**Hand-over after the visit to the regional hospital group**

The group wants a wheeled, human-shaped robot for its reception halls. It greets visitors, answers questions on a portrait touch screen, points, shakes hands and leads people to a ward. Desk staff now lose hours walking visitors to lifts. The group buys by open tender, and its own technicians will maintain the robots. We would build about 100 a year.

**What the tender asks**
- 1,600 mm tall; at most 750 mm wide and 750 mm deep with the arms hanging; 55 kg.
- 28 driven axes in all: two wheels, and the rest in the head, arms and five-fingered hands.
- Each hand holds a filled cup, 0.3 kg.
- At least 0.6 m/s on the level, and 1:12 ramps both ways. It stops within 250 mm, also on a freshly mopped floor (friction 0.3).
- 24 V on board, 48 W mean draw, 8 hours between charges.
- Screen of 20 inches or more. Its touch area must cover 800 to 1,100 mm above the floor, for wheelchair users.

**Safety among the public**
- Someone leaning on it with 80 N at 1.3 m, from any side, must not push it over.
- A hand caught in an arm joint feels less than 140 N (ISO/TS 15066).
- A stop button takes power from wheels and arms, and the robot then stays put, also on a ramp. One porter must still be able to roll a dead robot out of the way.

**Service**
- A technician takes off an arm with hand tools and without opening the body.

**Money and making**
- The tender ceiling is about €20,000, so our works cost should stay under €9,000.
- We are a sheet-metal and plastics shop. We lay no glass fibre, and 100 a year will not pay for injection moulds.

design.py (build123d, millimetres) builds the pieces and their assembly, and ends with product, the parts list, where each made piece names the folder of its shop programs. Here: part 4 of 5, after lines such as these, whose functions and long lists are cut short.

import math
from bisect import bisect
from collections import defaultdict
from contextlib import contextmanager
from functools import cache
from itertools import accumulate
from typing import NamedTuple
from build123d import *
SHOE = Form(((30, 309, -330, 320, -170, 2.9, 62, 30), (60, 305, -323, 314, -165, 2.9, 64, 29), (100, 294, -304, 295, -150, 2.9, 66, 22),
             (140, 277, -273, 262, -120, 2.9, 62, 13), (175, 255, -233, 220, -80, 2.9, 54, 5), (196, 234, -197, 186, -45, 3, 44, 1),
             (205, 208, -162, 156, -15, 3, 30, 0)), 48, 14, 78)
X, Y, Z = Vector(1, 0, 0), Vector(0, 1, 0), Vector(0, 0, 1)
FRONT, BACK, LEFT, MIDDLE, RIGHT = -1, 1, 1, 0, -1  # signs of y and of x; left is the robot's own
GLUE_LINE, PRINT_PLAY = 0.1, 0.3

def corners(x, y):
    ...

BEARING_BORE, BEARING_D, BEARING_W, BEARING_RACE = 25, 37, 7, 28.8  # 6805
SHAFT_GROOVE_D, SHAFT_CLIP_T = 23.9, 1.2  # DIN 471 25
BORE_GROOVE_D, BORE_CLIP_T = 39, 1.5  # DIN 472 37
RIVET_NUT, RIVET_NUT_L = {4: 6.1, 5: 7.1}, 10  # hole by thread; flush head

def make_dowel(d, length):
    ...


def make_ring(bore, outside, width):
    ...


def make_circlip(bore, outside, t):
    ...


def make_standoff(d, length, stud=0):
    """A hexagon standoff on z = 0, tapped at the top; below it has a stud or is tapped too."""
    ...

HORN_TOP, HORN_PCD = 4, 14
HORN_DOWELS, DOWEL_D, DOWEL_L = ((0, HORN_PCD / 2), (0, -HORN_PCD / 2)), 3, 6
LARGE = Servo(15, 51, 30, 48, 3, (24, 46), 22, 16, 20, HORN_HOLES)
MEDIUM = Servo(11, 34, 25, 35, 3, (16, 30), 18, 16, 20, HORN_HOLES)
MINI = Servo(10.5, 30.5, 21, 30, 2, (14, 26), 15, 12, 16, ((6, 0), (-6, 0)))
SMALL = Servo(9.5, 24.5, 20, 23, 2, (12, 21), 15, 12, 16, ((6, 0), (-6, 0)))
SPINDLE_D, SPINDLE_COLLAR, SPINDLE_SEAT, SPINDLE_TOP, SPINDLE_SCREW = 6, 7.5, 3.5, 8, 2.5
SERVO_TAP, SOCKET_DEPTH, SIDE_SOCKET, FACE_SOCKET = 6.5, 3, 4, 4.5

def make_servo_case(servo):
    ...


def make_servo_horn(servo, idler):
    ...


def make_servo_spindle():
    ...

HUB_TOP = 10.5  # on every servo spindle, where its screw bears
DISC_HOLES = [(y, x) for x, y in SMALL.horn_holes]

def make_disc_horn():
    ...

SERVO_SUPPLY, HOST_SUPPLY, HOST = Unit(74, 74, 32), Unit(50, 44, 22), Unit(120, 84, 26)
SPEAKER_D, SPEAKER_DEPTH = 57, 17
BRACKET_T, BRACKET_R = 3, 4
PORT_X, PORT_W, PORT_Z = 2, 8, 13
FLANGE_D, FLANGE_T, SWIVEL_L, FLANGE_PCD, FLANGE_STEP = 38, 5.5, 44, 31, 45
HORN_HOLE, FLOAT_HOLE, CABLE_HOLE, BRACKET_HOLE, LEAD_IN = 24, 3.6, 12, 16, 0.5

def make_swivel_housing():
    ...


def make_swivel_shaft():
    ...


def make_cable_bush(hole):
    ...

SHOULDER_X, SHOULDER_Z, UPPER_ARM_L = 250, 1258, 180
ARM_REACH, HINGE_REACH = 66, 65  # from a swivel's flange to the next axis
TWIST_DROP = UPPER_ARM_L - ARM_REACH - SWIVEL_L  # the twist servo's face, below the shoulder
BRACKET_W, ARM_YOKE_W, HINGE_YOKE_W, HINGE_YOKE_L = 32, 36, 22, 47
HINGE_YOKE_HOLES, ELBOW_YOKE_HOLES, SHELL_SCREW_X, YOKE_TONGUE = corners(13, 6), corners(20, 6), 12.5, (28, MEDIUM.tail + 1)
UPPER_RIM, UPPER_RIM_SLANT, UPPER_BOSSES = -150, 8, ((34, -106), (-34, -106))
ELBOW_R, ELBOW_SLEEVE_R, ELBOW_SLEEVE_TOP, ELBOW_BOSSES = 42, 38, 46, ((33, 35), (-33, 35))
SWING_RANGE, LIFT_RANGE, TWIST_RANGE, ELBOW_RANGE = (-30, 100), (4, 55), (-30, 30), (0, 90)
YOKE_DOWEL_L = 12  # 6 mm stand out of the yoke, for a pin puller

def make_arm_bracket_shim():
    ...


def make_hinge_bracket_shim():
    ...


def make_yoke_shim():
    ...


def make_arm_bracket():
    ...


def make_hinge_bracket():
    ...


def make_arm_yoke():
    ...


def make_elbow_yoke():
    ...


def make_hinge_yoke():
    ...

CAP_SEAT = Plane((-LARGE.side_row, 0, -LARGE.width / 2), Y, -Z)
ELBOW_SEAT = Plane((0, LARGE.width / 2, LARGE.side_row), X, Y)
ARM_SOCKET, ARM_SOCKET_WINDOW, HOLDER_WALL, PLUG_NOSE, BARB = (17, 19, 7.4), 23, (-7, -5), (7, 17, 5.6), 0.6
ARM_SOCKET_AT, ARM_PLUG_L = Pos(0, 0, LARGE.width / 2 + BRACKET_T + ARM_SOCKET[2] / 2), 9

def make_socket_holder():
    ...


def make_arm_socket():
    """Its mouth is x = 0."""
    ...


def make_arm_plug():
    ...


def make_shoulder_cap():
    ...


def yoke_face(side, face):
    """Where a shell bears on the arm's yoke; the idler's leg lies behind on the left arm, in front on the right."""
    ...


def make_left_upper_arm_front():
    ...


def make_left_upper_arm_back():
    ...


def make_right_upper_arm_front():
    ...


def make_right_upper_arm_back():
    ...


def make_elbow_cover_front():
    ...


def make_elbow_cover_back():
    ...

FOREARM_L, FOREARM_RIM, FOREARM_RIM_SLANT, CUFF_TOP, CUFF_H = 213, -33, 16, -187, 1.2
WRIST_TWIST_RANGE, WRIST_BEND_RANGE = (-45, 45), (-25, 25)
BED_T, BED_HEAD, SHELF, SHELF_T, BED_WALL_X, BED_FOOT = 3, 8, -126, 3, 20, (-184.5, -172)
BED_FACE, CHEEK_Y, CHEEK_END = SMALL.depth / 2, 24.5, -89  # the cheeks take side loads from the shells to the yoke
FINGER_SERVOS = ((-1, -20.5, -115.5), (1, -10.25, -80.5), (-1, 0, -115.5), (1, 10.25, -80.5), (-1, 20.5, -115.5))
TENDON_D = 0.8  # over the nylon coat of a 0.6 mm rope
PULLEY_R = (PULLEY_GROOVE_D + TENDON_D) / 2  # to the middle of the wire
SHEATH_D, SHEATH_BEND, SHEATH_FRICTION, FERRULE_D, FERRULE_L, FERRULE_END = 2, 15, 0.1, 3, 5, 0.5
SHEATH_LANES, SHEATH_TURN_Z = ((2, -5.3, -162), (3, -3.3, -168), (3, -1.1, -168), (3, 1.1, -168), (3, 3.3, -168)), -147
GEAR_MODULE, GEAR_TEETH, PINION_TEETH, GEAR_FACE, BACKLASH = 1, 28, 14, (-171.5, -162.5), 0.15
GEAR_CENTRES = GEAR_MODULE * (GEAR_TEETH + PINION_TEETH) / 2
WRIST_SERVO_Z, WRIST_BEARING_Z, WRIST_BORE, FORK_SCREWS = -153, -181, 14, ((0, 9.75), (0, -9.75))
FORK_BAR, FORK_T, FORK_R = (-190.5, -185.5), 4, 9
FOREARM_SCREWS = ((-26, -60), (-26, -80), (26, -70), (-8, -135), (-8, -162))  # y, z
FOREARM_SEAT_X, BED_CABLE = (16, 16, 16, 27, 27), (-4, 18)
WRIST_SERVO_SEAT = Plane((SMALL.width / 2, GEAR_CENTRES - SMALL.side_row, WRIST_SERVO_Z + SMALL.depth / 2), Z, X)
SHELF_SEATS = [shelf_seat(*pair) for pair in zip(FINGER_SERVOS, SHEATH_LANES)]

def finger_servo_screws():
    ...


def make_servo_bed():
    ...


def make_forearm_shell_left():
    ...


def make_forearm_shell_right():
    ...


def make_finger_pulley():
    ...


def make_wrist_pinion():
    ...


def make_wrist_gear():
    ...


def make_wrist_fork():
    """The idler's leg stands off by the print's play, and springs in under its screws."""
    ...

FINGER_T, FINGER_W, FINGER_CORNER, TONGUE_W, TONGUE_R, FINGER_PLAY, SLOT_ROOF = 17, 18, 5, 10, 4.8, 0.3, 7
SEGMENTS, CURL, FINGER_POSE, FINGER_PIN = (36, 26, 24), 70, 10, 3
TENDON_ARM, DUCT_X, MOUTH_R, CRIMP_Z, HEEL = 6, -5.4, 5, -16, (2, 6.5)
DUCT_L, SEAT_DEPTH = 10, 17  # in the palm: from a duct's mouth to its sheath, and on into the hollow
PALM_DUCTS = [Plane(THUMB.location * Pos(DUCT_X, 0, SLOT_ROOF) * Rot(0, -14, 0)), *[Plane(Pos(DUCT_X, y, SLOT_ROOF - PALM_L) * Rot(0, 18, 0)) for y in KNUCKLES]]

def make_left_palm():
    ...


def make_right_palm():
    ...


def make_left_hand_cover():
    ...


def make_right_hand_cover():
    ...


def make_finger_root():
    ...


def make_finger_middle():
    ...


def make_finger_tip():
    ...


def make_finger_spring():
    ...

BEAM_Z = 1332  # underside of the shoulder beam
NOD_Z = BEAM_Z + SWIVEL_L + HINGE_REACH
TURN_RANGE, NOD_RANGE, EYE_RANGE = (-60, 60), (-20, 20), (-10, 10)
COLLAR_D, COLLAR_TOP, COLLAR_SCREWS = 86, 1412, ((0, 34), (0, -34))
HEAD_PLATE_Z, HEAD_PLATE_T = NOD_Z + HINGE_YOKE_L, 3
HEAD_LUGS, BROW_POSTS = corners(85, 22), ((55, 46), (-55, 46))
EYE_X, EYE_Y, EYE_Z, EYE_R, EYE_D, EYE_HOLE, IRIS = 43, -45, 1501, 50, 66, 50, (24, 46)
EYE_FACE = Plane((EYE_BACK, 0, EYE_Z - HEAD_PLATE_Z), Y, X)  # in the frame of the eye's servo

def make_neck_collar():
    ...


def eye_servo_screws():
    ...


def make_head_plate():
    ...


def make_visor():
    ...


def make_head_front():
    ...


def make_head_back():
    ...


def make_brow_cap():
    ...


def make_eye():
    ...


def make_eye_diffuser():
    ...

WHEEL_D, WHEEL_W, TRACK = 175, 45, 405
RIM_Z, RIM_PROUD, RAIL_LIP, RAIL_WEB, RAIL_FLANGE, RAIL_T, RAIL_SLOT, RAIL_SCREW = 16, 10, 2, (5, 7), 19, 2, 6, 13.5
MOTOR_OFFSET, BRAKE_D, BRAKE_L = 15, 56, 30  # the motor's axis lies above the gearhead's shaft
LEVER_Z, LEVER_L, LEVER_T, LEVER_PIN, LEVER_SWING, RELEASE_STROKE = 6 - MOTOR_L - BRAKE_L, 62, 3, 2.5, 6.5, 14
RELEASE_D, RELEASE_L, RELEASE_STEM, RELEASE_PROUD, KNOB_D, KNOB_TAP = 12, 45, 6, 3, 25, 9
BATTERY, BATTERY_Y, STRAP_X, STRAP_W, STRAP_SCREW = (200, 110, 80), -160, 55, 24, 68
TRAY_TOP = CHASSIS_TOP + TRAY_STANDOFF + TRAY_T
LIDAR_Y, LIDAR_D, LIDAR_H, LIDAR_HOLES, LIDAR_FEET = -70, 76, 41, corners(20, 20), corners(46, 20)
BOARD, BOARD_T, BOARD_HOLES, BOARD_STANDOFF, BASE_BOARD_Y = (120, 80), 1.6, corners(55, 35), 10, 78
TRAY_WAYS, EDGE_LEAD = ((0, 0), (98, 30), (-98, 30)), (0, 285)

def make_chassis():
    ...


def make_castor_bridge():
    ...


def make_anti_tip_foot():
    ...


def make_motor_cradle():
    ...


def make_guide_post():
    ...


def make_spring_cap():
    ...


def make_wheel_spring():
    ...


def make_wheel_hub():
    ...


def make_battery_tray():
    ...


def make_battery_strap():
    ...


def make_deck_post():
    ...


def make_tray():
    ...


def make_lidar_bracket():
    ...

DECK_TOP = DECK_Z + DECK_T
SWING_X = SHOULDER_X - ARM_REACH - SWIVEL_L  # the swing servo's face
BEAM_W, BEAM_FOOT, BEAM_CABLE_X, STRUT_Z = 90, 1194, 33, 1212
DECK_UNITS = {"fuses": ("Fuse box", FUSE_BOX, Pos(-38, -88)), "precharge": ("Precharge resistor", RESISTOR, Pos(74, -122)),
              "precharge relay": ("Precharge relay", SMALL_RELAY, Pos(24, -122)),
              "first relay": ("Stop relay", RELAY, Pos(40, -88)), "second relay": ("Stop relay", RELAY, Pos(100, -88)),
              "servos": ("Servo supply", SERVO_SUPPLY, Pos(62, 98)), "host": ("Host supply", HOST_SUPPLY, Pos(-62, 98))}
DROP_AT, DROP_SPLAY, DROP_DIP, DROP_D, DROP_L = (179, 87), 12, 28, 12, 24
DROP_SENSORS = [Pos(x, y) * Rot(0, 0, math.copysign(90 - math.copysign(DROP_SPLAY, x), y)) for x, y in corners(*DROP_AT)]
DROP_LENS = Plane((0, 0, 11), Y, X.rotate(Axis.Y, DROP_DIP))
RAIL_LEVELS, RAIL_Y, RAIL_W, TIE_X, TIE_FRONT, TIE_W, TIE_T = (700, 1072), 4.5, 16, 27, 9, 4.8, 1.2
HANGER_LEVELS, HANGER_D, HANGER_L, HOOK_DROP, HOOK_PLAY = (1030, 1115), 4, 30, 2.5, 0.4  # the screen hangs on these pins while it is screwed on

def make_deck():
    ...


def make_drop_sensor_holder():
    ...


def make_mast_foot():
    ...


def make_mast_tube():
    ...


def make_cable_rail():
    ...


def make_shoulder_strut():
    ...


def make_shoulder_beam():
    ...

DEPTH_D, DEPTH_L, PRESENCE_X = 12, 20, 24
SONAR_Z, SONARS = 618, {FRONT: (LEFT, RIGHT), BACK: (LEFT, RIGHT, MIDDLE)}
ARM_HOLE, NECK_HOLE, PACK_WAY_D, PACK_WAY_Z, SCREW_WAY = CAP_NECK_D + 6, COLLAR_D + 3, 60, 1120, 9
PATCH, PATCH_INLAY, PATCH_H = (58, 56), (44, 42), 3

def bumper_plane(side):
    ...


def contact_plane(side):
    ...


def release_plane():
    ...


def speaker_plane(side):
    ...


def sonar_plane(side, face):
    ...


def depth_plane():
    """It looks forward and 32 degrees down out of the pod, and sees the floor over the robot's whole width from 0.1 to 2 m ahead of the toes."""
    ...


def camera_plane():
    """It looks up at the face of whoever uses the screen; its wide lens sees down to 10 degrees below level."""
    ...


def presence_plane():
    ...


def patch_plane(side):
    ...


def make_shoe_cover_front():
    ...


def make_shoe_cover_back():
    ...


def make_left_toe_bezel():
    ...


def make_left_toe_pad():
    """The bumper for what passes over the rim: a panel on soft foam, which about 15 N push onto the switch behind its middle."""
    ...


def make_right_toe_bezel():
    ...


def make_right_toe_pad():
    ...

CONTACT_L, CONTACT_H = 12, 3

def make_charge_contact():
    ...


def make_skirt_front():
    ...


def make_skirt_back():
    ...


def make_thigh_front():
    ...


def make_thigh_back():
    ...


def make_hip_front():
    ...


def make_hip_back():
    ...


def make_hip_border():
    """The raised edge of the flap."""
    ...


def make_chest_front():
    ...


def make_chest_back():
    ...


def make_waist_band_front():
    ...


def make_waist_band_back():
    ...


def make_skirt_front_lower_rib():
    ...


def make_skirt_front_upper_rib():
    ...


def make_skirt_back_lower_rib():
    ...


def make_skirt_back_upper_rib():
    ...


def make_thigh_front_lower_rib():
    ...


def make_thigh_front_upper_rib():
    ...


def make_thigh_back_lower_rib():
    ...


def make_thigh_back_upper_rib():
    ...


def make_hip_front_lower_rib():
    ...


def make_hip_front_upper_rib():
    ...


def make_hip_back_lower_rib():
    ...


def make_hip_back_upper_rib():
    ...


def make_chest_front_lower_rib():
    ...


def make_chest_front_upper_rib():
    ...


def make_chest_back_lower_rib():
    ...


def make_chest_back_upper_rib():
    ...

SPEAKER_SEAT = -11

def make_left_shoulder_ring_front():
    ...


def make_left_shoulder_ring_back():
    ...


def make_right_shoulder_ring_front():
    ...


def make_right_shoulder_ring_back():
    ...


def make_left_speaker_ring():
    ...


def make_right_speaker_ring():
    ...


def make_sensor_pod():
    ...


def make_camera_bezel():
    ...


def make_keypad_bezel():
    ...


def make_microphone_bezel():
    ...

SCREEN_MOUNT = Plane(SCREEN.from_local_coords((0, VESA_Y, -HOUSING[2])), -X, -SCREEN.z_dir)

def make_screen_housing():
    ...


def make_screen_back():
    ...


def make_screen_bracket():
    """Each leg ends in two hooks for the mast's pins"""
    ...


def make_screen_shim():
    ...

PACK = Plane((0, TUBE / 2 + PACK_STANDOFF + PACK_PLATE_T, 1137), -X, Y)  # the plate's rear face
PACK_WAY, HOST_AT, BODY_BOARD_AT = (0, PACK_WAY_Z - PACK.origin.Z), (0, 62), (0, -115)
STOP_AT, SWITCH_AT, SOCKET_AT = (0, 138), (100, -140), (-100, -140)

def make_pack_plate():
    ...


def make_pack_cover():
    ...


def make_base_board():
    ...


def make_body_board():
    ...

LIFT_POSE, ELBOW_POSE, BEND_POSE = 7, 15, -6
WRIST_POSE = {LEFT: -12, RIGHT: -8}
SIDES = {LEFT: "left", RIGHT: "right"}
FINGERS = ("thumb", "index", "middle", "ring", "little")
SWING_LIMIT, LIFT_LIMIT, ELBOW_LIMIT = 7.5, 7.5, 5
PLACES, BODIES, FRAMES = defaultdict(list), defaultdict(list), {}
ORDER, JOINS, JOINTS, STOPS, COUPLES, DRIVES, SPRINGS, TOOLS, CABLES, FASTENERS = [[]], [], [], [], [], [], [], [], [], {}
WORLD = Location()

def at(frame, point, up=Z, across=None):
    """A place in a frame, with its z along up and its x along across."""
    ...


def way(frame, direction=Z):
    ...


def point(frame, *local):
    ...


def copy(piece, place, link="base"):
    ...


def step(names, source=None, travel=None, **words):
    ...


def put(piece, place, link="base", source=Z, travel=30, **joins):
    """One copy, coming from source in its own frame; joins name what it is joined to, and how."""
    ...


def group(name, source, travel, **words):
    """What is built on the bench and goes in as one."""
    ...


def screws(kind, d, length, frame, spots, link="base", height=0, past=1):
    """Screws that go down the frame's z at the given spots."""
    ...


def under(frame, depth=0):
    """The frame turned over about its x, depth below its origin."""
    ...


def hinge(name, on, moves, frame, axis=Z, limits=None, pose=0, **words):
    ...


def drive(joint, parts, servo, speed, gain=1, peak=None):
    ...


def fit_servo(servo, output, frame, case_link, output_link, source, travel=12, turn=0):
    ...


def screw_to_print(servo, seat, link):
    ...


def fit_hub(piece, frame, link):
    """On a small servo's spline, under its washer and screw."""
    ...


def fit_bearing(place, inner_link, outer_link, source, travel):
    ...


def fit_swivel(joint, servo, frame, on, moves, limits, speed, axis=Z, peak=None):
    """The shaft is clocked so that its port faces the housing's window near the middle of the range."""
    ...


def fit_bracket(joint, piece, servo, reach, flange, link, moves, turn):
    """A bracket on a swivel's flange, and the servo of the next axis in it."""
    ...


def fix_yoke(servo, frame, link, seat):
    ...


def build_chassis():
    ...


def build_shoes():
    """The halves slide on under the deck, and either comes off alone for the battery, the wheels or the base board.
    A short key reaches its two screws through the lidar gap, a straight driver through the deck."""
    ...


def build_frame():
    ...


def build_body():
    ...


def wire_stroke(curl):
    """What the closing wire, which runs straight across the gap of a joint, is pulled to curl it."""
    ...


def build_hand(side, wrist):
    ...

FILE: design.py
def build_forearm(side, arm):
    name, link, wrist_link = SIDES[side], f"{SIDES[side]} forearm", f"{SIDES[side]} wrist"
    FRAMES[link], FRAMES[wrist_link] = arm, (wrist := arm * Rot(0, 0, WRIST_POSE[side]))
    bed = put("Servo bed", arm, link, None)
    for seat in SHELF_SEATS:
        put("Sheath ferrule", arm * seat.location, link, travel=FERRULE_L + 2, glue=bed)
    _, outer = fit_bearing(arm * Pos(0, 0, WRIST_BEARING_Z), wrist_link, link, -Z, 15)
    put("Bore circlip", arm * Pos(0, 0, WRIST_BEARING_Z - BORE_CLIP_T), link, -Z, 6, snap=bed)
    gear = copy("Wrist gear", wrist, wrist_link)
    step([gear], path=[way(arm, Z * 10), way(arm, Y * -50)])
    JOINS.append([outer, bed, "glue"])  # epoxy takes up the scatter of the printed seat
    put("Wrist fork", wrist, wrist_link, -Z)
    screws("Cap", 2.5, 16, under(wrist, -FORK_BAR[0]), FORK_SCREWS, wrist_link)
    ratio, pinion_link = GEAR_TEETH / PINION_TEETH, f"{name} wrist pinion"
    FRAMES[pinion_link] = frame = at(arm, (0, GEAR_CENTRES, WRIST_SERVO_Z), -Z, Y)
    with group(f"{name} wrist servo", way(arm, Y), 50):
        parts = fit_servo(SMALL, "spindle", frame, link, pinion_link, None, turn=(meshed := ratio * WRIST_POSE[side] + 180 / PINION_TEETH))
        pinion = fit_hub("Wrist pinion", frame * Rot(0, 0, meshed), pinion_link)
    screw_to_print(SMALL, arm * WRIST_SERVO_SEAT.location, link)
    hinge(f"{name} wrist twist", link, wrist_link, arm * Pos(0, 0, WRIST_BEARING_Z), Z, WRIST_TWIST_RANGE, WRIST_POSE[side])
    hinge(pinion_link, link, pinion_link, frame, -Z)
    COUPLES.append({"follows": pinion_link, "drive": f"{name} wrist twist", "ratio": -ratio, "between": [pinion, gear]})
    drive(f"{name} wrist twist", parts, SMALL, 90, 0.9 * ratio)
    pulleys = []
    for finger, (face, y, z) in zip(FINGERS, FINGER_SERVOS):
        pulley_link = f"{name} {finger} pulley"
        FRAMES[pulley_link] = frame = at(arm, (face * BED_FACE, y, z), X * face, -Z)
        parts = fit_servo(SMALL, "spindle", frame, link, pulley_link, Z * -face, 45)
        fit_hub("Finger pulley", frame, pulley_link)
        pulleys.append((pulley_link, parts))
        hinge(pulley_link, link, pulley_link, frame, Z * -face)
    screws("Cap", 2, 8, at(arm, (BED_FACE + BED_T, 0, 0), X, Y), finger_servo_screws(), link)
    elbow_yoke = put("Elbow yoke", at(arm, (0, 0, -HINGE_YOKE_L), Z, -X), link)
    screws("Tapping", 2.9, 9.5, arm, ELBOW_YOKE_HOLES, link, BRACKET_T - HINGE_YOKE_L)
    with group(f"{name} hand", way(arm, -Z), 50):
        fingers = build_hand(side, wrist)
    for k, play in ((1, 0), (-1, PRINT_PLAY)):
        screws("Cap", 2, 6, at(wrist, (0, k * MINI.depth / 2, -FOREARM_L), Y * k, Z), MINI.horn_holes, wrist_link, HORN_TOP + play + BRACKET_T)
    for index, ((pulley_link, parts), (joint, *outer)) in enumerate(zip(pulleys, fingers)):
        turn = math.degrees((1 + len(outer)) * wire_stroke(CURL) / PULLEY_R)  # taken as even over the stroke
        COUPLES.append({"follows": pulley_link, "drive": joint, "ratio": turn / CURL, "cable": True})
        COUPLES.extend({"follows": other, "drive": joint, "ratio": 1, "cable": True} for other in outer)
        drive(joint, parts, SMALL, 70, sheath_yield(side, index) * TENDON_ARM / PULLEY_R)
    return elbow_yoke


def build_shoulder(side):
    """Fitted before the chest. The shoulder's loom is drawn through the swing shaft's port from inside, with its bare contacts first,
    and these are then latched into the socket; the large plugs at the board's end never pass the port. Gives the socket."""
    name, shoulder, upper = SIDES[side], f"{SIDES[side]} shoulder", f"{SIDES[side]} upper arm"
    FRAMES[shoulder] = centre = Pos(side * SHOULDER_X, 0, SHOULDER_Z)
    lift = fit_bracket(f"{name} shoulder lift", "Arm bracket", LARGE, ARM_REACH, at(centre, (-side * ARM_REACH, 0, 0), X * side, Y * -side), shoulder,
                       upper, LIFT_POSE)
    hinge(f"{name} shoulder lift", shoulder, upper, centre, Y * -side, LIFT_RANGE, LIFT_POSE)
    drive(f"{name} shoulder lift", lift, LARGE, 45, peak=LIFT_LIMIT)
    outward = at(centre, (0, 0, 0), Z, X * side)
    holder = put("Socket holder", outward, shoulder)
    screws("Button", 3, 8, outward, [(-LARGE.side_row, k * LARGE.side_pitch / 2) for k in (1, -1)], shoulder, LARGE.width / 2 + BRACKET_T)
    return put("Arm socket", outward * ARM_SOCKET_AT, shoulder, X, 15, snap=holder)


def build_arm(side, socket):
    """The arm's own loom is laid on the bench, ahead of each cover, and ends in one plug.
    With the upper arm's shells off, the arm comes away at that plug and its yoke; chest and back box stay shut."""
    name = SIDES[side]
    shoulder, upper, elbow, forearm = (f"{name} {link}" for link in ("shoulder", "upper arm", "elbow", "forearm"))
    FRAMES[upper] = arm = FRAMES[shoulder] * Rot(0, -side * LIFT_POSE, 0)
    FRAMES[elbow] = joint = arm * Pos(0, 0, -UPPER_ARM_L)
    lower, cap = joint * Rot(-ELBOW_POSE, 0, 0), at(FRAMES[shoulder], (0, 0, 0), Z, X * side)
    put("Shoulder cap", cap, shoulder, X, 90)
    screws("Cap", 3, 8, cap * CAP_SEAT.location, [(k * LARGE.side_pitch / 2, 0) for k in (1, -1)], shoulder, 3, past=30)
    with group(f"{name} arm", way(arm, -Z), 60):
        upper_yoke = put("Arm yoke", at(arm, (0, 0, -TWIST_DROP - BRACKET_T), Z, Y * -side), upper, None)
        fit_swivel(f"{name} arm twist", MEDIUM, at(arm, (0, 0, -TWIST_DROP), -Z, X * -side), upper, elbow, TWIST_RANGE, 60)
        bend = fit_bracket(f"{name} elbow bend", "Arm bracket", LARGE, ARM_REACH, at(joint, (0, 0, ARM_REACH), -Z, -X), elbow, forearm, ELBOW_POSE)
        hinge(f"{name} elbow bend", elbow, forearm, joint, -X, ELBOW_RANGE, ELBOW_POSE)
        drive(f"{name} elbow bend", bend, LARGE, 60, peak=ELBOW_LIMIT)
        with group(forearm, way(lower, -Z), 40):
            lower_yoke = build_forearm(side, lower)
        fix_yoke(LARGE, FRAMES[f"{name} elbow bend"] * Rot(0, 0, ELBOW_POSE + 90), forearm, lower_yoke)
        put("Elbow cover back", joint, elbow, Y, 50)
        screws("Cap", 3, 8, joint * ELBOW_SEAT.location, [(k * LARGE.side_pitch / 2, 0) for k in (1, -1)], elbow, 3)
        put("Elbow cover front", joint, elbow, (-Y).rotate(Axis.X, -ELBOW_POSE), 50)
        screws("Tapping", 2.9, 13, at(joint, (0, 4, 0), Y, -X), ELBOW_BOSSES, elbow)
        for half, word in SIDES.items():
            put(f"Forearm shell {word}", lower, forearm, X * half, 50)
            for (y, z), seat in zip(FOREARM_SCREWS, FOREARM_SEAT_X):
                screws("Tapping", 2.9, 9.5, at(lower, (half * (seat + 3), y, z), X * half), [(0, 0)], forearm)
    fix_yoke(LARGE, FRAMES[f"{name} shoulder lift"] * Rot(0, 0, LIFT_POSE), upper, upper_yoke)
    put("Arm plug", cap * ARM_SOCKET_AT, shoulder, X, 40, snap=socket)
    for face, word in ((FRONT, "front"), (BACK, "back")):
        put(f"{name.title()} upper arm {word}", arm, upper, Y * face, 60)
        screws("Cap", 3, 6, at(arm, (0, face * (yoke_face(side, face) + 3), 0), Y * face, X), [(k * SHELL_SCREW_X, 0) for k in (1, -1)], upper)
    screws("Tapping", 2.9, 13, at(arm, (0, 4, 0), Y, -X), UPPER_BOSSES, upper)


def build_neck():
    nod = fit_bracket("head nod", "Hinge bracket", MEDIUM, HINGE_REACH, Pos(0, 0, NOD_Z - HINGE_REACH), "neck", "head", 0)
    hinge("head nod", "neck", "head", Pos(0, 0, NOD_Z), X, NOD_RANGE)
    drive("head nod", nod, MEDIUM, 45)
    put("Neck collar", WORLD, travel=130)
    screws("Cap", 3, 6, WORLD, COLLAR_SCREWS, height=BEAM_Z + BRACKET_T + 3)


def build_head():
    plate, top = Pos(0, 0, HEAD_PLATE_Z), HEAD_PLATE_Z + HEAD_PLATE_T
    with group("head frame", Z, 60):
        put("Head plate", plate, "head", None)
        nod_yoke = put("Hinge yoke", under(plate), "head")
        screws("Cap", 3, 6, under(plate, BRACKET_T), HINGE_YOKE_HOLES, "head")
        for side, name in SIDES.items():
            FRAMES[link := f"{name} eye"] = frame = at(plate, (side * EYE_X, EYE_Y, 0), Z, -Y)
            drive(link, fit_servo(SMALL, "spindle", frame, "head", link, -Z), SMALL, 180)
            hinge(link, "head", link, frame, Z, EYE_RANGE)
        screws("Cap", 2, 8, WORLD, eye_servo_screws(), "head", top)
        for link in ("left eye", "right eye"):
            put("Disc horn", FRAMES[link], link)
            screws("Cap", SPINDLE_SCREW, 8, FRAMES[link], [(0, 0)], link, HUB_TOP)
            eye, face = put("Eye", FRAMES[link], link), FRAMES[link] * EYE_FACE.location
            screws("Cap", 2, 6, FRAMES[link], DISC_HOLES, link, HUB_TOP + BRACKET_T)
            put("Eye LED ring", face * Pos(0, 0, 1), link, glue=eye)
            put("Eye diffuser", face, link, glue=eye)
    fix_yoke(MEDIUM, FRAMES["head nod"] * Rot(0, 0, 90), "head", nod_yoke)
    with group("face", -Y, 110):
        front = put("Head front", WORLD, "head", None)
        put("Visor", WORLD, "head", -Y, 70, glue=front)
    put("Head back", WORLD, "head", Y, 110)
    screws("Tapping", 2.9, 9.5, WORLD, HEAD_LUGS, "head", top)
    put("Brow cap", WORLD, "head", Z, 60)
    screws("Cap", 3, 6, WORLD, BROW_POSTS, "head", top + 3)


# ---------------------------------------------------------------- cables and tendons

BEND = 3.3  # radius, in cable diameters
POWER, SIGNAL, BUS, TENDON = "red rubber", "grey rubber", "black rubber", "stainless steel"
PAIR, SERVO_LEAD = (POWER, BUS), (POWER, BUS, SIGNAL)
BASE_PLUGS = {"supply": (-30, 28), "relay": (41, -32), "link": (-39, -32), "charger": (0, -32), "astern sonar": (-20, -20),
              "release": (40, 19), "edge": (42, 32), "dock": (-43, 32),
              **{f"{name} {plug}": (side * x, y) for side, name in SIDES.items() for plug, (x, y) in
                 {"front sonar": (26, -32), "rear sonar": (13, -32), "driver": (53, -20), "bumper": (53, -7), "front drop": (53, 6),
                  "rear drop": (53, 19)}.items()}}
# Servo leads are three twisted FEP wires: diameter, and the fuse in A. The 3 mm ones are 0.5 mm2 and bear 11 A, the thinner ones 0.34 mm2 and 7 A.
THICK_LEAD, THIN_LEAD = 3, 2.4
ARM_LEADS = {"swing": (THICK_LEAD, 8), "lift": (THICK_LEAD, 8), "twist": (THICK_LEAD, 5), "elbow": (THICK_LEAD, 8), "fingers": (THIN_LEAD, 5),
             "wrist": (THIN_LEAD, 5)}
HEAD_LEADS = {"turn": (THICK_LEAD, 5), "nod": (THICK_LEAD, 5), "eyes": (THIN_LEAD, 2)}
# The servo plugs, 12 wide, stand side by side with their latches toward the board's edges.
BUS_BAR_Y, PLUG_ROW, PLUG_PITCH, FIRST_PLUG = 0, 20, 14, -60
PLUG_ROWS = {1: [*[("left arm", lead) for lead in ARM_LEADS], ("head", "nod"), ("head", "eyes")],
             -1: [("head", "turn"), *[("right arm", lead) for lead in ARM_LEADS]]}
BUS_PLUGS = {lead: (FIRST_PLUG + k * PLUG_PITCH, BUS_BAR_Y + row * PLUG_ROW) for row, leads in PLUG_ROWS.items() for k, lead in enumerate(leads)}
BODY_PLUGS = {"supply": (-70, BUS_BAR_Y), "link": (62, 31), **BUS_PLUGS}
# Where each cable passes the deck
LANES = {"right charge": (-15, -7), "left charge": (-11, -7), "battery": (-4, -7), "right driver": (4, -5), "left driver": (10, -5), "relay": (17, -2),
         "supply": (-14, 0), "link": (-8, 1), "lidar": (-2, 1), "right front sonar": (-14, 9), "right rear sonar": (-7, 9), "charger": (0, 9),
         "left rear sonar": (7, 9), "left front sonar": (14, 9), "astern sonar": (0, 17), "left front drop": (5, -14), "right front drop": (-5, -14),
         "left rear drop": (7, 15), "right rear drop": (-7, 15)}
LOOM_Z = TRAY_TOP + 30  # the level of the cables over the base board
# x of each cable that climbs between the mast's tubes
RISERS = {"switch": -23, "right speaker": -18, "host": -13, "link": -7, "lidar": -2, "servos": 7, "stop": 14, "left speaker": 18, "charge": 23}
HOST_PORTS_Z = PACK.origin.Z + HOST_AT[1] - HOST.width / 2


def via(link, frame, *points):
    return [(link, (frame * Pos(Vector(p))).position) for p in points]


def course(d, stations, radius=None):
    """Straight runs with rounded corners. A station is a point of the base, or a link and a point."""
    links, spots = zip(*[s if isinstance(s, tuple) and isinstance(s[0], str) else ("base", Vector(s)) for s in stations])
    runs = [(b - a).normalized() for a, b in zip(spots, spots[1:])]
    aside = Plane(spots[0], z_dir=runs[0]).x_dir
    through = [(links[0], spots[0], runs[0], aside)]
    for link, corner, before, after in zip(links[1:], spots[1:], runs, runs[1:]):
        lead = max(0.4, (radius or BEND * d) * math.tan(math.radians(before.get_angle(after)) / 2))
        through.append((link, corner - before * lead, before, aside))
        aside -= (before + after) * (aside.dot(after) / (1 + before.dot(after)))
        through.append((link, corner + after * lead, after, aside))
    return [*through, (links[-1], spots[-1], runs[-1], aside)]


def lay(d, finish, through):
    """With several finishes a cable is a bundle of so many wires, d across in all."""
    wires = [finish] if isinstance(finish, str) else finish
    wire_d = round(d * {1: 1, 2: 0.5, 3: 0.46}[len(wires)], 1)
    for k, colour in enumerate(wires):
        u, v = ((d - wire_d) / 2 * f(2 * math.pi * k / len(wires)) for f in (math.cos, math.sin))
        points = [[link, [round(c, 2) for c in p + aside * u + along.cross(aside) * v], [round(c, 3) for c in along]] for link, p, along, aside in through]
        CABLES.append({"d": wire_d, "finish": colour, "through": points})


def cable(d, finish, *stations):
    lay(d, finish, course(d, stations))


def behind(plane, *depths):
    return [plane.origin - plane.z_dir * depth for depth in depths]


def to_base_board(plug, height=LOOM_Z):
    x, y = BASE_PLUGS[plug]
    return [(x, BASE_BOARD_Y + y, z) for z in (height, TRAY_TOP + BOARD_STANDOFF + BOARD_T)]


def to_body_board(plug, rise):
    x, y = BODY_PLUGS[plug]
    return [PACK.from_local_coords((x, BODY_BOARD_AT[1] + y, BOARD_STANDOFF + BOARD_T + z)) for z in (rise, 0)]


def onto(name, x, y, height):
    """Down onto a terminal in the top of a unit on the deck."""
    _, unit, place = DECK_UNITS[name]
    return [(place * Pos(x, y, z)).position for z in (height, DECK_TOP + unit.height)]


def lane(name, *heights):
    return [(*LANES[name], z) for z in heights]


def riser(name, start, depth):
    """Up the mast and into the back box."""
    x, z = RISERS[name], PACK_WAY_Z - 10
    return [(x, 0, start), (x, 0, z), (x, depth, z)]


def up_to_host(name, start):
    return [*riser(name, start, 107), (RISERS[name], 107, HOST_PORTS_Z)]


def back_to_host(x, start):
    return [(x, start, PACK_WAY_Z + 10), (x, 98, PACK_WAY_Z + 10), (x, 98, HOST_PORTS_Z)]


def wire_power():
    x = LANES["battery"][0]
    cable(8, POWER, (x, BATTERY_Y + BATTERY[1] / 2, 85), *lane("battery", 85, 345), *onto("fuses", 26, 8, 345))
    cable(7, POWER, (-3, -82, 258), (24, -82, 258))  # fuse box to the first relay
    cable(7, POWER, (56, -82, 258), (84, -82, 258))  # on to the second
    cable(4, SIGNAL, (56, -94, 268), (84, -94, 268))  # its coil, and the rail behind it for the board to read
    cable(7, POWER, (94, -73, 258), (94, 61, 258))  # second relay to servo supply
    cable(2.5, POWER, (32, -103, 249), (32, -114, 249))  # precharge relay and resistor lie in series across the second relay
    cable(2.5, POWER, (36, -122, 249), (60, -122, 249))
    cable(2.5, POWER, (90, -103, 249), (82, -114, 249))
    cable(3, SIGNAL, (28, -103, 259), (28, -114, 259))  # that relay's coil
    cable(3, SIGNAL, *onto("fuses", -4, 0, 372)[::-1], *lane("charger", 372, LOOM_Z), *to_base_board("charger"))
    cable(5, POWER, (-52, -66, 251), (-52, 76, 251))  # fuse box to host supply
    cable(9, POWER, (34, 61, 256), (34, 0, 256), (34, 0, 370), *riser("servos", 440, 145), *to_body_board("supply", 44))
    cable(5, POWER, (-42, 76, 251), (-42, 0, 251), (-42, 0, 370), *up_to_host("host", 420))
    cable(5, POWER, *onto("fuses", 8, -12, 450)[::-1], *riser("switch", 450, 102), (-SWITCH_AT[0], 138, 1095), (-SWITCH_AT[0], 138, 1006))
    cable(5, POWER, *onto("fuses", 26, -12, 462)[::-1], *riser("charge", 462, 102), (-SOCKET_AT[0], 122, 1095), (-SOCKET_AT[0], 122, 997),
          (-SOCKET_AT[0], 146.5, 997))
    cable(4, SIGNAL, *onto("first relay", -8, -8, 450)[::-1], *riser("stop", 450, 140), (13, 140, 1170), (0, 127, 1230), (0, 127, 1265))
    cable(4, POWER, *onto("fuses", -20, 8, 360)[::-1], *lane("supply", 360, LOOM_Z - 4), (-19, 30, LOOM_Z - 4), *to_base_board("supply", LOOM_Z - 4))
    cable(4, SIGNAL, *onto("first relay", 8, -8, 356)[::-1], *lane("relay", 356, LOOM_Z - 4), *to_base_board("relay", LOOM_Z - 4))
    for side, name in SIDES.items():
        low, high = TRAY_TOP + 13, TRAY_TOP + 18
        cable(5, POWER, *onto("second relay", side * 8, 8, 335)[::-1], *lane(f"{name} driver", 335, low), (side * 30, -34, low), (side * 70, -34, low))
        cable(6, BUS, (side * 98, -15, high), (side * 98, 24, high), *via(f"{name} cradle", WORLD, (side * 98, 24, 133)))
        cable(3, SIGNAL, (side * 75, -15, high), (side * 75, 5, high), (side * 75, 30, LOOM_Z - 4), *to_base_board(f"{name} driver", LOOM_Z - 4))
        cable(3, POWER if side == LEFT else BUS, *behind(contact_plane(side), CONTACT_L, 35), *lane(f"{name} charge", 100, 332),
              *onto("fuses", 6 * side - 4, 12, 332))


def wire_brake_release():
    def at_lever(side, z):
        return via(link := f"{SIDES[side]} brake lever", FRAMES[link], (0, LEVER_L, z))

    plane, level = release_plane(), WHEEL_D / 2 + MOTOR_OFFSET
    sheath = [*behind(plane, RELEASE_L, RELEASE_L + 30), *via("left cradle", WORLD, (plane.origin.X, LEVER_L, level))]
    nipple = via("release knob", plane.location, (0, 0, -14 - RELEASE_STROKE))
    lay(5, BUS, course(5, sheath + at_lever(LEFT, LEVER_T / 2), 35))
    lay(1.5, TENDON, course(1.5, nipple + sheath + at_lever(LEFT, 0) + at_lever(RIGHT, LEVER_T / 2), 35))
    cable(3, PAIR, *[plane.from_local_coords((12, 0, z)) for z in (-32, -48)], (60, 152, LOOM_Z - 4), *to_base_board("release", LOOM_Z - 4))


def wire_sensors():
    cable(4, SIGNAL, (0, LIDAR_Y, 187), (0, LIDAR_Y, 168), (-34, -24, 168), (-34, 7, 168), *lane("lidar", 168, 380), *up_to_host("lidar", 420))
    cable(4, SIGNAL, *to_base_board("link")[::-1], *lane("link", LOOM_Z, 380), *up_to_host("link", 420))
    cable(4, SIGNAL, *to_body_board("link", 20)[::-1], (-40, 121, 1105), (-40, 103, 1140), (-40, 103, HOST_PORTS_Z))
    cable(4, SIGNAL, *behind(depth_plane(), DEPTH_L, 62), (22, -RAIL_Y - 2.5, 550), *back_to_host(22, -RAIL_Y - 2.5))
    cable(3, SIGNAL, *behind(presence_plane(), 10, 28), (8, -50, 1316), *back_to_host(-8, -50))
    cable(3, SIGNAL, *behind(sonar_plane(MIDDLE, BACK), 14, 82), (0, 28, 300), *lane("astern sonar", 265, LOOM_Z + 4), *to_base_board("astern sonar", LOOM_Z + 4))
    cable(3, SIGNAL, *behind(contact_plane(MIDDLE), CONTACT_L, 35), (-43, 145, 170), *to_base_board("dock", LOOM_Z + 4))
    level = RIM_Z + 4
    cable(3, PAIR, (0, SHOE.rows[0][3] - RAIL_WEB[0], level), (*EDGE_LEAD, level), (*EDGE_LEAD, 55), (42, 145, 170), *to_base_board("edge", LOOM_Z + 4))
    cable(6, BUS, *behind(SCREEN_MOUNT, 10, -70), *back_to_host(0, -60))
    cable(4, SIGNAL, *behind(camera_plane(), 23, 31), (8, -60, 1316), *back_to_host(8, -60))
    for side, name in SIDES.items():
        cable(4, SIGNAL, *behind(patch_plane(side), 1 - PATCH_H, 30), (side * 16, -60, 1220), *back_to_host(side * 16, -60))
        cable(3, PAIR, *behind(speaker_plane(side), SPEAKER_DEPTH - SPEAKER_SEAT, 60), (side * 25, -50, 474), *up_to_host(f"{name} speaker", 474))
        for face, plug, x in ((FRONT, f"{name} front sonar", side * 47), (BACK, f"{name} rear sonar", side * 42)):
            cable(3, SIGNAL, *behind(sonar_plane(side, face), 14, 34), (x, 35 * face, SONAR_Z), (x, 9, SONAR_Z), (x, 9, 330 + 10 * face),
                  *lane(plug, 272 + 10 * face, LOOM_Z), *to_base_board(plug))
        cable(3, PAIR, *behind(bumper_plane(side), 17.5, 28), (side * 168, -130, 175), (side * 160, 20, LOOM_Z), *to_base_board(f"{name} bumper"))
    for place, (side, face) in zip(DROP_SENSORS, corners(1, 1)):
        lens, plug = Plane(Pos(0, 0, DECK_TOP) * place * DROP_LENS.location), f"{SIDES[side]} {'front' if face == FRONT else 'rear'} drop"
        aside = (side * 45, -14, LOOM_Z + 4) if face == FRONT else (side * 30, 45, LOOM_Z + 4)
        cable(3, SIGNAL, *behind(lens, DROP_L, DROP_L + 22), (side * 110, face * 35, 280), *lane(plug, 280, LOOM_Z + 4), aside,
              *to_base_board(plug, LOOM_Z + 4))


def side_socket(servo, side, rise):
    """From the floor of a servo's side socket outward, in the servo's frame."""
    return [(-SIDE_SOCKET, side * (servo.width / 2 + y), -servo.depth / 2) for y in (-SOCKET_DEPTH, rise)]


def into_tail(joint, link, servo, reach):
    """Out of a swivel's bore and into the end of the next servo."""
    return via(link, FRAMES[joint], (0, 0, SWIVEL_L + reach - servo.tail + SOCKET_DEPTH))


def from_body_board(plug, x, z):
    """Out of the back box and into the chest; x and z count from the middle of the grommet."""
    over, socket = to_body_board(plug, 16 if BODY_PLUGS[plug][1] > BUS_BAR_Y else 26)
    return [socket, over, (x, over.Y, PACK_WAY_Z + z), (x, 45, PACK_WAY_Z + z)]


def wire_head():
    cable(THICK_LEAD, BUS, *from_body_board(("head", "turn"), -5, 0), *via("base", FRAMES["head turn"], *side_socket(MEDIUM, 1, 30)[::-1]))
    eye_socket = [(-SMALL.side_row, FACE_SOCKET, z) for z in (-50, SOCKET_DEPTH - SMALL.depth)]
    ends = {"nod": into_tail("head turn", "neck", MEDIUM, HINGE_REACH),
            "eyes": via("neck", Pos(0, 0, NOD_Z), (0, -3, -52), (0, -22, -40), (0, -28, -4)) + via("head", FRAMES["left eye"], *eye_socket)}
    for lead, x, y in (("nod", 5, 0), ("eyes", 0, -3)):
        cable(HEAD_LEADS[lead][0], BUS, *from_body_board(("head", lead), x, 0), (BEAM_CABLE_X, y, SHOULDER_Z),
              (BEAM_CABLE_X, y, BEAM_Z + PORT_Z), (0, y, BEAM_Z + PORT_Z), *ends[lead])
    cable(THIN_LEAD, SERVO_LEAD, *via("head", FRAMES["left eye"], side_socket(SMALL, -1, 0)[0]), *via("head", FRAMES["right eye"], side_socket(SMALL, 1, 0)[0]))
    for side, name in SIDES.items():
        eye, lamp = FRAMES[f"{name} eye"], sum(IRIS) / 4
        cable(THIN_LEAD, SERVO_LEAD, *via("head", eye, *side_socket(SMALL, side, 10)),
              *via("head", WORLD, (side * 56, 10, HEAD_PLATE_Z - 12), (side * 56, 10, EYE_Z + lamp)),
              *via(f"{name} eye", eye * EYE_FACE.location, (0, lamp, -30), (0, lamp, 1)))


def along(side, link, *points):
    """Points of an arm's link, with x counted outward from the body."""
    link = f"{SIDES[side]} {link}"
    return via(link, FRAMES[link], *[(side * x, y, z) for x, y, z in points])

def wire_arm(side):
    name = SIDES[side]
    elbow, forearm = f"{name} elbow", f"{name} forearm"
    swing, level, row = f"{name} shoulder swing", MEDIUM.depth / 2 - TWIST_DROP, ARM_SOCKET_AT.position.Z + 2

    def into_shoulder(y, z, layer):
        x = side * (SWING_X + PORT_Z + layer)
        return [(side * 112, 45 + y, 1172 - layer), (x, y, 1180 - layer), (x, y, SHOULDER_Z + z)]

    def to_socket(y, z):
        return [*into_shoulder(y, z, -1), *along(side, "shoulder", (-54, y, z), (-54, y, row), (-ARM_SOCKET[0], y, row))]

    def from_plug(y):
        return along(side, "shoulder", (ARM_PLUG_L, y, row), (25, y, row), (25, y, -12))

    def into_twist(y, layer):
        z = -TWIST_DROP - PORT_Z - layer
        return along(side, "upper arm", (SIDE_SOCKET, y - 20, -28), (-22, y - 20, -48), (-38, y, -60), (-38, y, z), (0, y, z))

    def past_elbow(x, y):
        bow = [(0, y, 54), (x, -24, 54), (x, -34, 4), (x, -32, -16), (x, -14, -27)]  # slack for the elbow's range
        return via(elbow, FRAMES[elbow], *bow) + via(forearm, FRAMES[forearm], (x, 20 + x, -43), (-25, 19 + x, -43))

    def plug(finger, k, rise):
        _, y, z = FINGER_SERVOS[FINGERS.index(finger)]
        return via(forearm, FRAMES[forearm], *[(-BED_FACE - x, y + k * FACE_SOCKET, z + SMALL.side_row) for x in (rise, -SOCKET_DEPTH)])

    lanes = {"twist": (4.2, 2.4), "elbow": (-1.4, 3.6), "fingers": (-4.2, 2.4), "wrist": (1.4, 3.6)}  # in the swing shaft
    routes = {"swing": [(side * 116, 45, 1200), *via("base", FRAMES[swing], *side_socket(LARGE, side, 30)[::-1])],
              "lift": into_shoulder(0, 0, 2) + into_tail(swing, f"{name} shoulder", LARGE, ARM_REACH),
              **{lead: to_socket(y, z) for lead, (y, z) in lanes.items()}}
    in_arm = {"twist": along(side, "upper arm", (SIDE_SOCKET, 23, -30), (SIDE_SOCKET, 23, level), (SIDE_SOCKET, MEDIUM.width / 2 - SOCKET_DEPTH, level)),
              "elbow": into_twist(0, 0) + into_tail(f"{name} arm twist", elbow, LARGE, ARM_REACH),
              "fingers": into_twist(-3, 0) + past_elbow(-1.3, -3) + plug("ring", 1, 13),
              "wrist": into_twist(-5.5, 0) + past_elbow(1.3, -5.5) + plug("little", -1, 16)}
    for lead, route in in_arm.items():
        cable(ARM_LEADS[lead][0], BUS, *from_plug(lanes[lead][0]), *route)
    for k, (lead, (d, _)) in enumerate(ARM_LEADS.items()):
        cable(d, BUS, *from_body_board((f"{name} arm", lead), side * (22 - 4 * (k // 2)), 2 - 4 * (k % 2)), *routes[lead])
    for first, second, k, rise in (("ring", "index", -1, 11), ("index", "thumb", 1, 6), ("thumb", "middle", -1, 11)):
        cable(THIN_LEAD, SERVO_LEAD, *plug(first, k, rise)[::-1], *plug(second, k, rise))
    y, z = GEAR_CENTRES - SIDE_SOCKET, WRIST_SERVO_Z + SMALL.depth / 2
    cable(THIN_LEAD, SERVO_LEAD, *plug("little", 1, 14)[::-1], *via(forearm, FRAMES[forearm], (-27, y, z), (SOCKET_DEPTH - SMALL.width / 2, y, z)))
    y = GEAR_CENTRES - SMALL.side_row
    down = [(-FACE_SOCKET, y, WRIST_SERVO_Z + SOCKET_DEPTH), (-FACE_SOCKET, y, WRIST_SERVO_Z - 4), (-1, 5.5, GEAR_FACE[1] - 4)]
    cable(THIN_LEAD, SERVO_LEAD, *along(side, "forearm", *down), *along(side, "wrist", (-1, 5.5, -194)),
          *along(side, "hand", (-19, 0, 13), (-19, 0, -SIDE_SOCKET), (SOCKET_DEPTH - MINI.width / 2, 0, -SIDE_SOCKET)))


def sheath_course(side, index):
    """From the shelf to the palm; the one bow in the palm takes up the wrist's moves."""
    forearm, (face, *_), (x, row, z) = f"{SIDES[side]} forearm", FINGER_SERVOS[index], SHEATH_LANES[index]
    seat, mouth = SHELF_SEATS[index], PALM_DUCTS[index]
    if index:
        straight, lead, bow = (SHEATH_TURN_Z - seat.origin.Z) / seat.z_dir.Z, 10, [(24, 0.22 * mouth.origin.Y, 4), (22, 0.5 * mouth.origin.Y, -32)]
    else:
        straight, lead, bow = 10, 24, [(-15, -17, 8)]
    return course(SHEATH_D, [*via(forearm, FRAMES[forearm], *behind(seat, -FERRULE_END, -straight), (face * x, row, z)),
                             *along(side, "wrist", (x if index else -x, row, FORK_BAR[0] - (1.5 if index else 5))),
                             *along(side, "hand", *bow, *behind(mouth.offset(DUCT_L), -lead, -FERRULE_END))], SHEATH_BEND)


def sheath_yield(side, index):
    """The share of a wire's pull that comes through its sheath's bends."""
    runs = [run for _, _, run, _ in sheath_course(side, index)]
    return math.exp(-SHEATH_FRICTION * sum(math.radians(a.get_angle(b)) for a, b in zip(runs, runs[1:])))


def string_fingers(side):
    """The wires are nylon-coated 7 x 19 rope, in PTFE-lined Bowden sheaths."""
    name = SIDES[side]
    forearm, frame = f"{name} forearm", FRAMES[f"{name} forearm"]
    for index, (finger, (_, y, z), seat, mouth) in enumerate(zip(FINGERS, FINGER_SERVOS, SHELF_SEATS, PALM_DUCTS)):
        sheath, segments, leaves = sheath_course(side, index), SEGMENTS[:2 if index else 1], (-Y).get_angle(seat.z_dir)
        wrap = [Vector(seat.origin.X, y, z) + (Z * PULLEY_R).rotate(Axis.X, leaves * k / 4) for k in range(5)]
        above = via(f"{name} {finger} pulley", frame, *wrap) + via(forearm, frame, seat.origin)
        below = along(side, "hand", *behind(mouth, -DUCT_L, 0))
        for k, end in enumerate([*(SLOT_ROOF - size for size in segments), CRIMP_Z], 1):
            below += via(f"{name} {finger} {k}", FRAMES[f"{name} {finger} {k}"], (-TENDON_ARM, 0, -SLOT_ROOF), (-TENDON_ARM, 0, end))
        lay(SHEATH_D, SIGNAL, sheath)
        lay(TENDON_D, TENDON, course(TENDON_D, above)[:-1] + sheath + course(TENDON_D, below)[1:])


# ---------------------------------------------------------------- parts list

STEEL = "mild steel S235"
PITCH = {2: 0.4, 2.5: 0.45, 3: 0.5, 4: 0.7, 5: 0.8, 6: 1, 16: 1, 20: 1, 22: 1.5}
SERVO_NAMES = {LARGE: "serial bus servo 66 x 30 x 48, steel gears 357:1, magnetic encoder, 12 V, 14.7 N m, 7 A stalled",
               MEDIUM: "serial bus servo 45 x 25 x 35, steel gears 345:1, magnetic encoder, 12 V, 4.9 N m, 4 A stalled",
               MINI: "serial bus servo 41 x 21 x 30, metal gears 352:1, magnetic encoder, 12 V, 2.4 N m, 2.1 A stalled",
               SMALL: "serial bus servo 34 x 20 x 23, metal gears 288:1, 25T spline, magnetic encoder, 12 V, 1 N m, 0.9 A stalled"}
MOTOR_NAME = "brushless gear motor 24 V 60 W, 3000 rpm, 30:1, 80 mm flange, with encoder and spring-applied brake 0.2 N m with hand release"
RELEASE_NAME = "turn-to-lock pull control, 14 mm stroke, with Bowden cable and a switch 24 V 1 A that opens when it is pulled"
EDGE_NAME = "safety edge 15 x 14 with contact strip and 8k2 end resistor, in its flanged carrier rail, made to length and template"
CASTOR_NAME = "plate castor 70 high, quiet rubber wheel 50 x 20, holes 48 x 48, 40 kg"


def made(material, finish, *pieces):
    return {piece: {"folder": piece.lower().replace(" ", "_"), "material": material, "finish": finish} for piece in pieces}


def bought(name, material, finish, grams, threads=(), **words):
    return {"bought": name, "material": material, "finish": finish, "grams": grams, **({"threads": threads} if threads else {}), **words}


def tapped(d, spots, mouth, end, male=False, plane=Plane.XY):
    return [{"male": male, "d": d, "pitch": PITCH[d], "from": point(plane.location, u, v, mouth), "to": point(plane.location, u, v, end)} for u, v in spots]


def servo_case(servo, grams):
    sides = [(-servo.side_row, (k * servo.side_pitch - servo.depth) / 2) for k in (1, -1)]
    threads = tapped(servo.screw, servo.face_holes, 0, -SERVO_TAP) + tapped(servo.screw, servo.face_holes, -servo.depth, SERVO_TAP - servo.depth)
    for k in (1, -1):
        threads += tapped(servo.screw, sides, k * servo.width / 2, k * (servo.width / 2 - SERVO_TAP), plane=Plane.XZ)
    return bought(SERVO_NAMES[servo], "aluminium", "black paint", grams, threads)


def servo_horn(servo, idler, grams):
    threads = tapped(servo.screw, servo.horn_holes, HORN_TOP, 0.2)
    if idler:
        threads += tapped(servo.screw, servo.horn_holes, -servo.depth - HORN_TOP, -servo.depth - 0.2)
    return bought(SERVO_NAMES[servo], "aluminium", "aluminium", grams, threads)


def standoff(d, length, stud=0):
    threads = tapped(d, [(0, 0)], length, length - 2.5 * d) + (tapped(d, [(0, 0)], 0, -stud, True) if stud else tapped(d, [(0, 0)], 0, 2.5 * d))
    grams = round(make_standoff(d, length, stud).volume * 0.0085, 1)
    return bought(f"hexagon standoff M{d} x {length}, {'male' if stud else 'female'}-female, brass", "brass", "brass", grams, threads)


def copies(piece, shape):
    return [place * shape for place in PLACES[piece]]


def curled(hand, angle, fingers=FINGERS):
    return {f"{hand} {finger}": angle for finger in fingers}


if __name__ == "__main__":
    build_chassis()
    build_frame()
    build_shoes()
    build_neck()
    left_socket, right_socket = build_shoulder(LEFT), build_shoulder(RIGHT)
    build_body()
    build_arm(LEFT, left_socket)
    build_arm(RIGHT, right_socket)
    build_head()
    wire_power()
    wire_brake_release()
    wire_sensors()
    wire_head()
    wire_arm(LEFT)
    wire_arm(RIGHT)
    string_fingers(LEFT)
    string_fingers(RIGHT)
    assembly = Compound(children=[
        *copies("Chassis", make_chassis()),  # Chassis
        *copies("Castor bridge", make_castor_bridge()),  # Castor bridge
        *copies("Spring cap", make_spring_cap()),  # Spring cap
        *copies("Motor cradle", make_motor_cradle()),  # Motor cradle
        *copies("Mast foot", make_mast_foot()),  # Mast foot
        *copies("Mast tube", make_mast_tube()),  # Mast tube
        *copies("Cable rail", make_cable_rail()),  # Cable rail
        *copies("Shoulder strut", make_shoulder_strut()),  # Shoulder strut
        *copies("Shoulder beam", make_shoulder_beam()),  # Shoulder beam
        *copies("Screen bracket", make_screen_bracket()),  # Screen bracket
        *copies("Tray", make_tray()),  # Tray
        *copies("Lidar bracket", make_lidar_bracket()),  # Lidar bracket
        *copies("Pack plate", make_pack_plate()),  # Pack plate
        *copies("Battery tray", make_battery_tray()),  # Battery tray
        *copies("Battery strap", make_battery_strap()),  # Battery strap
        *copies("Deck post", make_deck_post()),  # Deck post
        *copies("Guide post", make_guide_post()),  # Guide post
        *copies("Anti tip foot", make_anti_tip_foot()),  # Anti tip foot
        *copies("Wheel spring", make_wheel_spring()),  # Wheel spring
        *copies("Finger spring", make_finger_spring()),  # Finger spring
        *copies("Charge contact", make_charge_contact()),  # Charge contact
        *copies("Wheel hub", make_wheel_hub()),  # Wheel hub
        *copies("Swivel housing", make_swivel_housing()),  # Swivel housing
        *copies("Swivel shaft", make_swivel_shaft()),  # Swivel shaft
        *copies("Wrist gear", make_wrist_gear()),  # Wrist gear
        *copies("Wrist pinion", make_wrist_pinion()),  # Wrist pinion
        *copies("Arm bracket", make_arm_bracket()),  # Arm bracket
        *copies("Hinge bracket", make_hinge_bracket()),  # Hinge bracket
        *copies("Arm yoke", make_arm_yoke()),  # Arm yoke
        *copies("Elbow yoke", make_elbow_yoke()),  # Elbow yoke
        *copies("Hinge yoke", make_hinge_yoke()),  # Hinge yoke
        *copies("Arm bracket shim", make_arm_bracket_shim()),  # Arm bracket shim
        *copies("Hinge bracket shim", make_hinge_bracket_shim()),  # Hinge bracket shim
        *copies("Yoke shim", make_yoke_shim()),  # Yoke shim
        *copies("Screen shim", make_screen_shim()),  # Screen shim
        *copies("Socket holder", make_socket_holder()),  # Socket holder
        *copies("Head plate", make_head_plate()),  # Head plate
        *copies("Deck", make_deck()),  # Deck
        *copies("Screen back", make_screen_back()),  # Screen back
        *copies("Shoe cover front", make_shoe_cover_front()),  # Shoe cover front
        *copies("Shoe cover back", make_shoe_cover_back()),  # Shoe cover back
        *copies("Skirt front", make_skirt_front()),  # Skirt front
        *copies("Skirt back", make_skirt_back()),  # Skirt back
        *copies("Thigh front", make_thigh_front()),  # Thigh front
        *copies("Thigh back", make_thigh_back()),  # Thigh back
        *copies("Hip front", make_hip_front()),  # Hip front
        *copies("Hip back", make_hip_back()),  # Hip back
        *copies("Chest front", make_chest_front()),  # Chest front
        *copies("Chest back", make_chest_back()),  # Chest back
        *copies("Screen housing", make_screen_housing()),  # Screen housing
        *copies("Pack cover", make_pack_cover()),  # Pack cover
        *copies("Finger root", make_finger_root()),  # Finger root
        *copies("Finger middle", make_finger_middle()),  # Finger middle
        *copies("Finger tip", make_finger_tip()),  # Finger tip
        *copies("Sensor pod", make_sensor_pod()),  # Sensor pod
        *copies("Camera bezel", make_camera_bezel()),  # Camera bezel
        *copies("Hip border", make_hip_border()),  # Hip border
        *copies("Head front", make_head_front()),  # Head front
        *copies("Head back", make_head_back()),  # Head back
        *copies("Shoulder cap", make_shoulder_cap()),  # Shoulder cap
        *copies("Elbow cover front", make_elbow_cover_front()),  # Elbow cover front
        *copies("Elbow cover back", make_elbow_cover_back()),  # Elbow cover back
        *copies("Left upper arm front", make_left_upper_arm_front()),  # Left upper arm front
        *copies("Left upper arm back", make_left_upper_arm_back()),  # Left upper arm back
        *copies("Right upper arm front", make_right_upper_arm_front()),  # Right upper arm front
        *copies("Right upper arm back", make_right_upper_arm_back()),  # Right upper arm back
        *copies("Forearm shell left", make_forearm_shell_left()),  # Forearm shell left
        *copies("Forearm shell right", make_forearm_shell_right()),  # Forearm shell right
        *copies("Left palm", make_left_palm()),  # Left palm
        *copies("Right palm", make_right_palm()),  # Right palm
        *copies("Left hand cover", make_left_hand_cover()),  # Left hand cover
        *copies("Right hand cover", make_right_hand_cover()),  # Right hand cover
        *copies("Neck collar", make_neck_collar()),  # Neck collar
        *copies("Brow cap", make_brow_cap()),  # Brow cap
        *copies("Skirt front lower rib", make_skirt_front_lower_rib()),  # Skirt front lower rib
        *copies("Skirt front upper rib", make_skirt_front_upper_rib()),  # Skirt front upper rib
        *copies("Skirt back lower rib", make_skirt_back_lower_rib()),  # Skirt back lower rib
        *copies("Skirt back upper rib", make_skirt_back_upper_rib()),  # Skirt back upper rib
        *copies("Thigh front lower rib", make_thigh_front_lower_rib()),  # Thigh front lower rib
        *copies("Thigh front upper rib", make_thigh_front_upper_rib()),  # Thigh front upper rib
        *copies("Thigh back lower rib", make_thigh_back_lower_rib()),  # Thigh back lower rib
        *copies("Thigh back upper rib", make_thigh_back_upper_rib()),  # Thigh back upper rib
        *copies("Hip front lower rib", make_hip_front_lower_rib()),  # Hip front lower rib
        *copies("Hip front upper rib", make_hip_front_upper_rib()),  # Hip front upper rib
        *copies("Hip back lower rib", make_hip_back_lower_rib()),  # Hip back lower rib
        *copies("Hip back upper rib", make_hip_back_upper_rib()),  # Hip back upper rib
        *copies("Chest front lower rib", make_chest_front_lower_rib()),  # Chest front lower rib
        *copies("Chest front upper rib", make_chest_front_upper_rib()),  # Chest front upper rib
        *copies("Chest back lower rib", make_chest_back_lower_rib()),  # Chest back lower rib
        *copies("Chest back upper rib", make_chest_back_upper_rib()),  # Chest back upper rib
        *copies("Left speaker ring", make_left_speaker_ring()),  # Left speaker ring
        *copies("Right speaker ring", make_right_speaker_ring()),  # Right speaker ring
        *copies("Waist band front", make_waist_band_front()),  # Waist band front
        *copies("Waist band back", make_waist_band_back()),  # Waist band back
        *copies("Left shoulder ring front", make_left_shoulder_ring_front()),  # Left shoulder ring front
        *copies("Left shoulder ring back", make_left_shoulder_ring_back()),  # Left shoulder ring back
        *copies("Right shoulder ring front", make_right_shoulder_ring_front()),  # Right shoulder ring front
        *copies("Right shoulder ring back", make_right_shoulder_ring_back()),  # Right shoulder ring back
        *copies("Left toe bezel", make_left_toe_bezel()),  # Left toe bezel
        *copies("Right toe bezel", make_right_toe_bezel()),  # Right toe bezel
        *copies("Left toe pad", make_left_toe_pad()),  # Left toe pad
        *copies("Right toe pad", make_right_toe_pad()),  # Right toe pad
        *copies("Keypad bezel", make_keypad_bezel()),  # Keypad bezel
        *copies("Microphone bezel", make_microphone_bezel()),  # Microphone bezel
        *copies("Eye", make_eye()),  # Eye
        *copies("Servo bed", make_servo_bed()),  # Servo bed
        *copies("Finger pulley", make_finger_pulley()),  # Finger pulley
        *copies("Wrist fork", make_wrist_fork()),  # Wrist fork
        *copies("Drop sensor holder", make_drop_sensor_holder()),  # Drop sensor holder
        *copies("Eye diffuser", make_eye_diffuser()),  # Eye diffuser
        *copies("Visor", make_visor()),  # Visor
        *copies("Base board", make_base_board()),  # Base board
        *copies("Body board", make_body_board()),  # Body board
        *copies("Large servo case", make_servo_case(LARGE)),  # Large servo case
        *copies("Large servo horn", make_servo_horn(LARGE, False)),  # Large servo horn
        *copies("Large servo horn and idler", make_servo_horn(LARGE, True)),  # Large servo horn and idler
        *copies("Medium servo case", make_servo_case(MEDIUM)),  # Medium servo case
        *copies("Medium servo horn", make_servo_horn(MEDIUM, False)),  # Medium servo horn
        *copies("Medium servo horn and idler", make_servo_horn(MEDIUM, True)),  # Medium servo horn and idler
        *copies("Small servo case", make_servo_case(SMALL)),  # Small servo case
        *copies("Mini servo case", make_servo_case(MINI)),  # Mini servo case
        *copies("Mini servo horn and idler", make_servo_horn(MINI, True)),  # Mini servo horn and idler
        *copies("Small servo spindle", make_servo_spindle()),  # Small servo spindle
        *copies("Bearing inner ring", make_ring(BEARING_BORE, BEARING_RACE, BEARING_W)),  # Bearing inner ring
        *copies("Bearing outer ring", make_ring(BEARING_RACE + 0.4, BEARING_D, BEARING_W)),  # Bearing outer ring
        *copies("Shaft circlip", make_circlip(SHAFT_GROOVE_D, 28.8, SHAFT_CLIP_T)),  # Shaft circlip
        *copies("Bore circlip", make_circlip(33, BORE_GROOVE_D, BORE_CLIP_T)),  # Bore circlip
        *copies("Horn dowel", make_dowel(DOWEL_D, DOWEL_L)),  # Horn dowel
        *copies("Yoke dowel", make_dowel(DOWEL_D, YOKE_DOWEL_L)),  # Yoke dowel
        *copies("Hanger pin", make_dowel(HANGER_D, HANGER_L)),  # Hanger pin
        *copies("Disc horn", make_disc_horn()),  # Disc horn
        *copies("Arm socket", make_arm_socket()),  # Arm socket
        *copies("Arm plug", make_arm_plug()),  # Arm plug
        *copies("Bracket bush", make_cable_bush(BRACKET_HOLE)),  # Bracket bush
        *copies("Cable bush", make_cable_bush(CABLE_HOLE)),  # Cable bush
        *copies("Rivet nut M4", make_ring(4, RIVET_NUT[4], -RIVET_NUT_L)),  # Rivet nut M4
